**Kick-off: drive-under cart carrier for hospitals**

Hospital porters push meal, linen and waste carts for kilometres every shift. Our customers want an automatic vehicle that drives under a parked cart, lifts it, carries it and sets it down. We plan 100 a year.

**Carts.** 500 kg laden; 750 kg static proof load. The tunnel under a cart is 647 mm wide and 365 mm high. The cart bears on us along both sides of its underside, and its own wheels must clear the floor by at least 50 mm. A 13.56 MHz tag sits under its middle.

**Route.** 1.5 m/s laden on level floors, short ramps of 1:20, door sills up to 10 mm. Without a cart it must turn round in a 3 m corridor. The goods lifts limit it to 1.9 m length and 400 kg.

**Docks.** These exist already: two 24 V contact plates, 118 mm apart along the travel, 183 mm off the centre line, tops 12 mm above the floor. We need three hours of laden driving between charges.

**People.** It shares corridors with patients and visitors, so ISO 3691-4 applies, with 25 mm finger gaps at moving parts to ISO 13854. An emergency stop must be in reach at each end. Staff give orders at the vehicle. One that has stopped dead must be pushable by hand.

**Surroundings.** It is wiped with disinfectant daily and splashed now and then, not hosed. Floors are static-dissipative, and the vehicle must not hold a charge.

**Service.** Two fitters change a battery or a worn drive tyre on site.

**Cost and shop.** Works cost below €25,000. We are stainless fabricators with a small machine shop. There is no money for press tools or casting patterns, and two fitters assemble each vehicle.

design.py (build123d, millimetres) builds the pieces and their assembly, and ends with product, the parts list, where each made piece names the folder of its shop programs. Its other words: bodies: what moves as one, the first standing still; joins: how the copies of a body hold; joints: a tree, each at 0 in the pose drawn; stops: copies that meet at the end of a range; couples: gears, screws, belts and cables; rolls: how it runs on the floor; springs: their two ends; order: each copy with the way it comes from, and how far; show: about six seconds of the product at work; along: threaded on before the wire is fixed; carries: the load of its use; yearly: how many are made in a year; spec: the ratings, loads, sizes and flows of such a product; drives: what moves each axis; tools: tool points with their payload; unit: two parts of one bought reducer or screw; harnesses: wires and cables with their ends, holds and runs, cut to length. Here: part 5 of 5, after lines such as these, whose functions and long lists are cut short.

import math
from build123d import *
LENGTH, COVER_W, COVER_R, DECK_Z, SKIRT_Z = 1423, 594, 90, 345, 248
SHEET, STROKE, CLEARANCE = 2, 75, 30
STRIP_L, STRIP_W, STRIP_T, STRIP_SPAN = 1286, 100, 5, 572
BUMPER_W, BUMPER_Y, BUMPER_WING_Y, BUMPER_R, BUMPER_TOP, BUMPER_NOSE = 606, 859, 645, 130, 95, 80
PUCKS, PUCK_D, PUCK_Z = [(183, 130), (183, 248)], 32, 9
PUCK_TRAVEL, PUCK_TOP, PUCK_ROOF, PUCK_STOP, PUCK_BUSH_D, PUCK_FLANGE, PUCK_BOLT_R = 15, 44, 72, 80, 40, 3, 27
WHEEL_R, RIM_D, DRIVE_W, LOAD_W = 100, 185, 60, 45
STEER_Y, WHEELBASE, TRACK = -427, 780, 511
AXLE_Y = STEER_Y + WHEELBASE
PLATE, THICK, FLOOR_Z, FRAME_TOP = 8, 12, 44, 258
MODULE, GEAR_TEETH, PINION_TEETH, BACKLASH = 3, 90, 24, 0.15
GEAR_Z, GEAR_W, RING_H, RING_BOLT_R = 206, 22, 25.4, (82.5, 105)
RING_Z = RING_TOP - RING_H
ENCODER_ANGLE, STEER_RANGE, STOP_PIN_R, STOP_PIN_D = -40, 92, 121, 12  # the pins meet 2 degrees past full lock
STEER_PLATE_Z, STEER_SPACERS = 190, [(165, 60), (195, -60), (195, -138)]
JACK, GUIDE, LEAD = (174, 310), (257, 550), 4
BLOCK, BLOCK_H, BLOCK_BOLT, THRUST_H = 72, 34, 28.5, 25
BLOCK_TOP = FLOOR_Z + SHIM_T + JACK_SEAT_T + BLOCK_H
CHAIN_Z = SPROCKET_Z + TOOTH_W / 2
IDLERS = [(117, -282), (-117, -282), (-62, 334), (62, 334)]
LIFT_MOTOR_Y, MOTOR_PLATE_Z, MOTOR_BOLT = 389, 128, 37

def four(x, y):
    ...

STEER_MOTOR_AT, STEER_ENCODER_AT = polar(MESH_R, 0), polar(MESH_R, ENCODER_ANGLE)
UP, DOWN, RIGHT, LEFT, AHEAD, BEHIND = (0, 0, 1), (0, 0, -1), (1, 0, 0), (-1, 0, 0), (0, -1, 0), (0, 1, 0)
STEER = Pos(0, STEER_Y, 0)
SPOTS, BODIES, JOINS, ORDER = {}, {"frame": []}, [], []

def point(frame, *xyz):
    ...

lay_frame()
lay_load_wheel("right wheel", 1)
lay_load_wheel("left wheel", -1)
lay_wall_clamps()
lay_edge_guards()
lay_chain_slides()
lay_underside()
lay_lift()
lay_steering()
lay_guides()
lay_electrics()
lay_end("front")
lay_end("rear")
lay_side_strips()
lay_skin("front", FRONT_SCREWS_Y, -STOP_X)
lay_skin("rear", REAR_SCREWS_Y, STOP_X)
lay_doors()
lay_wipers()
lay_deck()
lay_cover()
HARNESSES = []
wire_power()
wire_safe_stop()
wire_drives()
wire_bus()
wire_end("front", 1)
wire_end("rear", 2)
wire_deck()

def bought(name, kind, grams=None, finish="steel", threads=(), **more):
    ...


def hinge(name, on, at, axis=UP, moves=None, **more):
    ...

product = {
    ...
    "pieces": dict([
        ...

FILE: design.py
        bought("Cap screw M6x50", "ISO4762 M6x50"),
        bought("Cap screw M8x16", "ISO4762 M8x16"),
        bought("Cap screw M8x25", "ISO4762 M8x25"),
        bought("Cap screw M8x35", "ISO4762 M8x35"),
        bought("Cap screw M8x50", "ISO4762 M8x50"),
        bought("Cap screw M8x70", "ISO4762 M8x70"),
        bought("Cap screw M8x90", "ISO4762 M8x90"),
        bought("Cap screw M8x100", "ISO4762 M8x100"),
        bought("Cap screw M10x25", "ISO4762 M10x25"),
        bought("Cap screw M10x30", "ISO4762 M10x30"),
        bought("Cap screw M10x40", "ISO4762 M10x40"),
    ]),
    "bodies": BODIES,
    "joins": JOINS,
    "joints": [
        hinge("steer", "frame", (0, STEER_Y, RING_Z + RING_H / 2), moves="fork", range=[-STEER_RANGE, STEER_RANGE]),
        hinge("drive", "fork", (0, STEER_Y, WHEEL_R), RIGHT, "drive wheel"),
        hinge("drive rotor", "fork", (-100, STEER_Y, WHEEL_R), RIGHT),
        hinge("pinion", "frame", point(STEER, *STEER_MOTOR_AT, STEER_PLATE_Z)),
        hinge("encoder pinion", "frame", point(STEER, *STEER_ENCODER_AT, STEER_PLATE_Z)),
        hinge("right wheel", "frame", (TRACK / 2, AXLE_Y, WHEEL_R), RIGHT),
        hinge("left wheel", "frame", (-TRACK / 2, AXLE_Y, WHEEL_R), RIGHT),
        {"name": "lift", "type": "slide", "on": "frame", "moves": "deck", "at": [*GUIDE, FRAME_TOP], "axis": list(UP), "range": [0, STROKE]},
        *[hinge(f"screw {k}", "frame", (*at, BLOCK_TOP - THRUST_H / 2)) for k, at in enumerate(four(*JACK), 1)],
        *[hinge(f"idler {k}", "frame", (*at, CHAIN_Z)) for k, at in enumerate(IDLERS, 1)],
        hinge("lift sprocket", "frame", (0, LIFT_MOTOR_Y, MOTOR_PLATE_Z)),
        *[{"name": f"puck {k}", "type": "slide", "on": "frame", "moves": f"puck {k}", "at": [*at, FLOOR_Z], "axis": list(UP), "range": [0, PUCK_TRAVEL]} for k, at in enumerate(PUCKS, 1)],
    ],
    "stops": [
        {"joint": "steer", "at": -STEER_RANGE, "between": ["Stop pin-1", "Stop pin-2"]},
        {"joint": "steer", "at": STEER_RANGE, "between": ["Stop pin-1", "Stop pin-3"]},
        {"joint": "lift", "at": 0, "between": ["Guide pad-1", "Guide bush-1"]},
        {"joint": "lift", "at": STROKE, "between": ["Stop washer-1", "Guide bush-2"]},
        *[{"joint": f"puck {k}", "at": at, "between": [copy, f"Puck bush-{k}"]} for k in (1, 2) for at, copy in ((0, f"Washer M8-{2 * k - 1}"), (PUCK_TRAVEL, f"Charging puck-{k}"))],
    ],
    "springs": [{"copy": f"Puck spring-{k}", "from": ["frame", [*at, PUCK_ROOF]], "to": [f"puck {k}", [*at, PUCK_TOP]]} for k, at in enumerate(PUCKS, 1)],
    "couples": [
        {"follows": "drive rotor", "drive": "drive", "ratio": 20, "between": ["Gearbox sun-1", "Gearbox output-1"], "unit": True},
        {"follows": "pinion", "drive": "steer", "ratio": -GEAR_TEETH / PINION_TEETH, "between": ["Steering pinion-1", "Steering gear-1"]},
        {"follows": "encoder pinion", "drive": "steer", "ratio": -GEAR_TEETH / PINION_TEETH, "between": ["Encoder pinion-1", "Steering gear-1"]},
        *[{"follows": f"screw {k}", "drive": "lift", "ratio": -360 / LEAD, "between": [f"Lead screw-{k}", f"Lead nut-{k}"], "unit": True} for k in range(1, 5)],
        {"follows": "lift sprocket", "drive": "screw 4", "between": ["Sprocket-5", "Sprocket-4"], "belt": "Lift chain-1"},
        *[{"follows": f"idler {k}", "drive": f"screw {k}", "between": [f"Idler sprocket-{k}", f"Sprocket-{k}"], "belt": "Lift chain-1", "crossed": True} for k in range(1, 5)],
    ],
    "drives": [
        # 2.34 Nm x 20 x 0.94; 0.48 Nm x 64 x 3.75 x 0.75; 1.11 Nm x 20 x 0.85 on Tr20x4 at a friction of 0.15, which locks itself
        {"joint": "drive", "by": ["Drive stator-1", "Drive rotor-1"], "rated": 44, "peak": 110, "speed": 860, "brake": True},
        {"joint": "steer", "by": ["Steering motor-1", "Steering motor shaft-1"], "rated": 85, "peak": 170, "speed": 75},
        {"joint": "lift", "by": ["Lift motor-1", "Lift motor shaft-1"], "rated": 9000, "peak": 9000, "speed": 10, "brake": True},
    ],
    "rolls": {"along": list(AHEAD), "wheels": [["drive", "Drive tyre-1"], ["right wheel", "Load tyre-1"], ["left wheel", "Load tyre-2"]], "driven_by": "drive"},
    "tools": [{"on": "Cover top-1", "at": [0, 0, DECK_Z + STRIP_T], "payload_kg": 500}],
    "carries": [{"on": ["Deck strip-1", "Deck strip-2"], "newtons": 4905}],
    "harnesses": HARNESSES,
    "order": ORDER,
    "show": [
        {"light": True, "seconds": 0.3},
        {"move": {"drive": 400}, "seconds": 1.4},
        {"move": {"lift": STROKE}, "seconds": 1.4},
        {"move": {"steer": 90}, "seconds": 0.7},
        {"move": {"steer": -45}, "seconds": 0.8},
        {"move": {"steer": 0}, "seconds": 0.4},
        {"move": {"drive": 0}, "seconds": 1.4},
        {"move": {"lift": 0}, "seconds": 1},
    ],
    "spec": {"size": [BUMPER_W, 2 * BUMPER_Y, DECK_Z + STRIP_T], "grams": 345000, "volts": 24, "watts": 1100,
             "loads": [{"on": f"Deck strip-{k}", "newtons": 3680, "way": list(DOWN)} for k in (1, 2)]},  # the static proof load of 750 kg
}
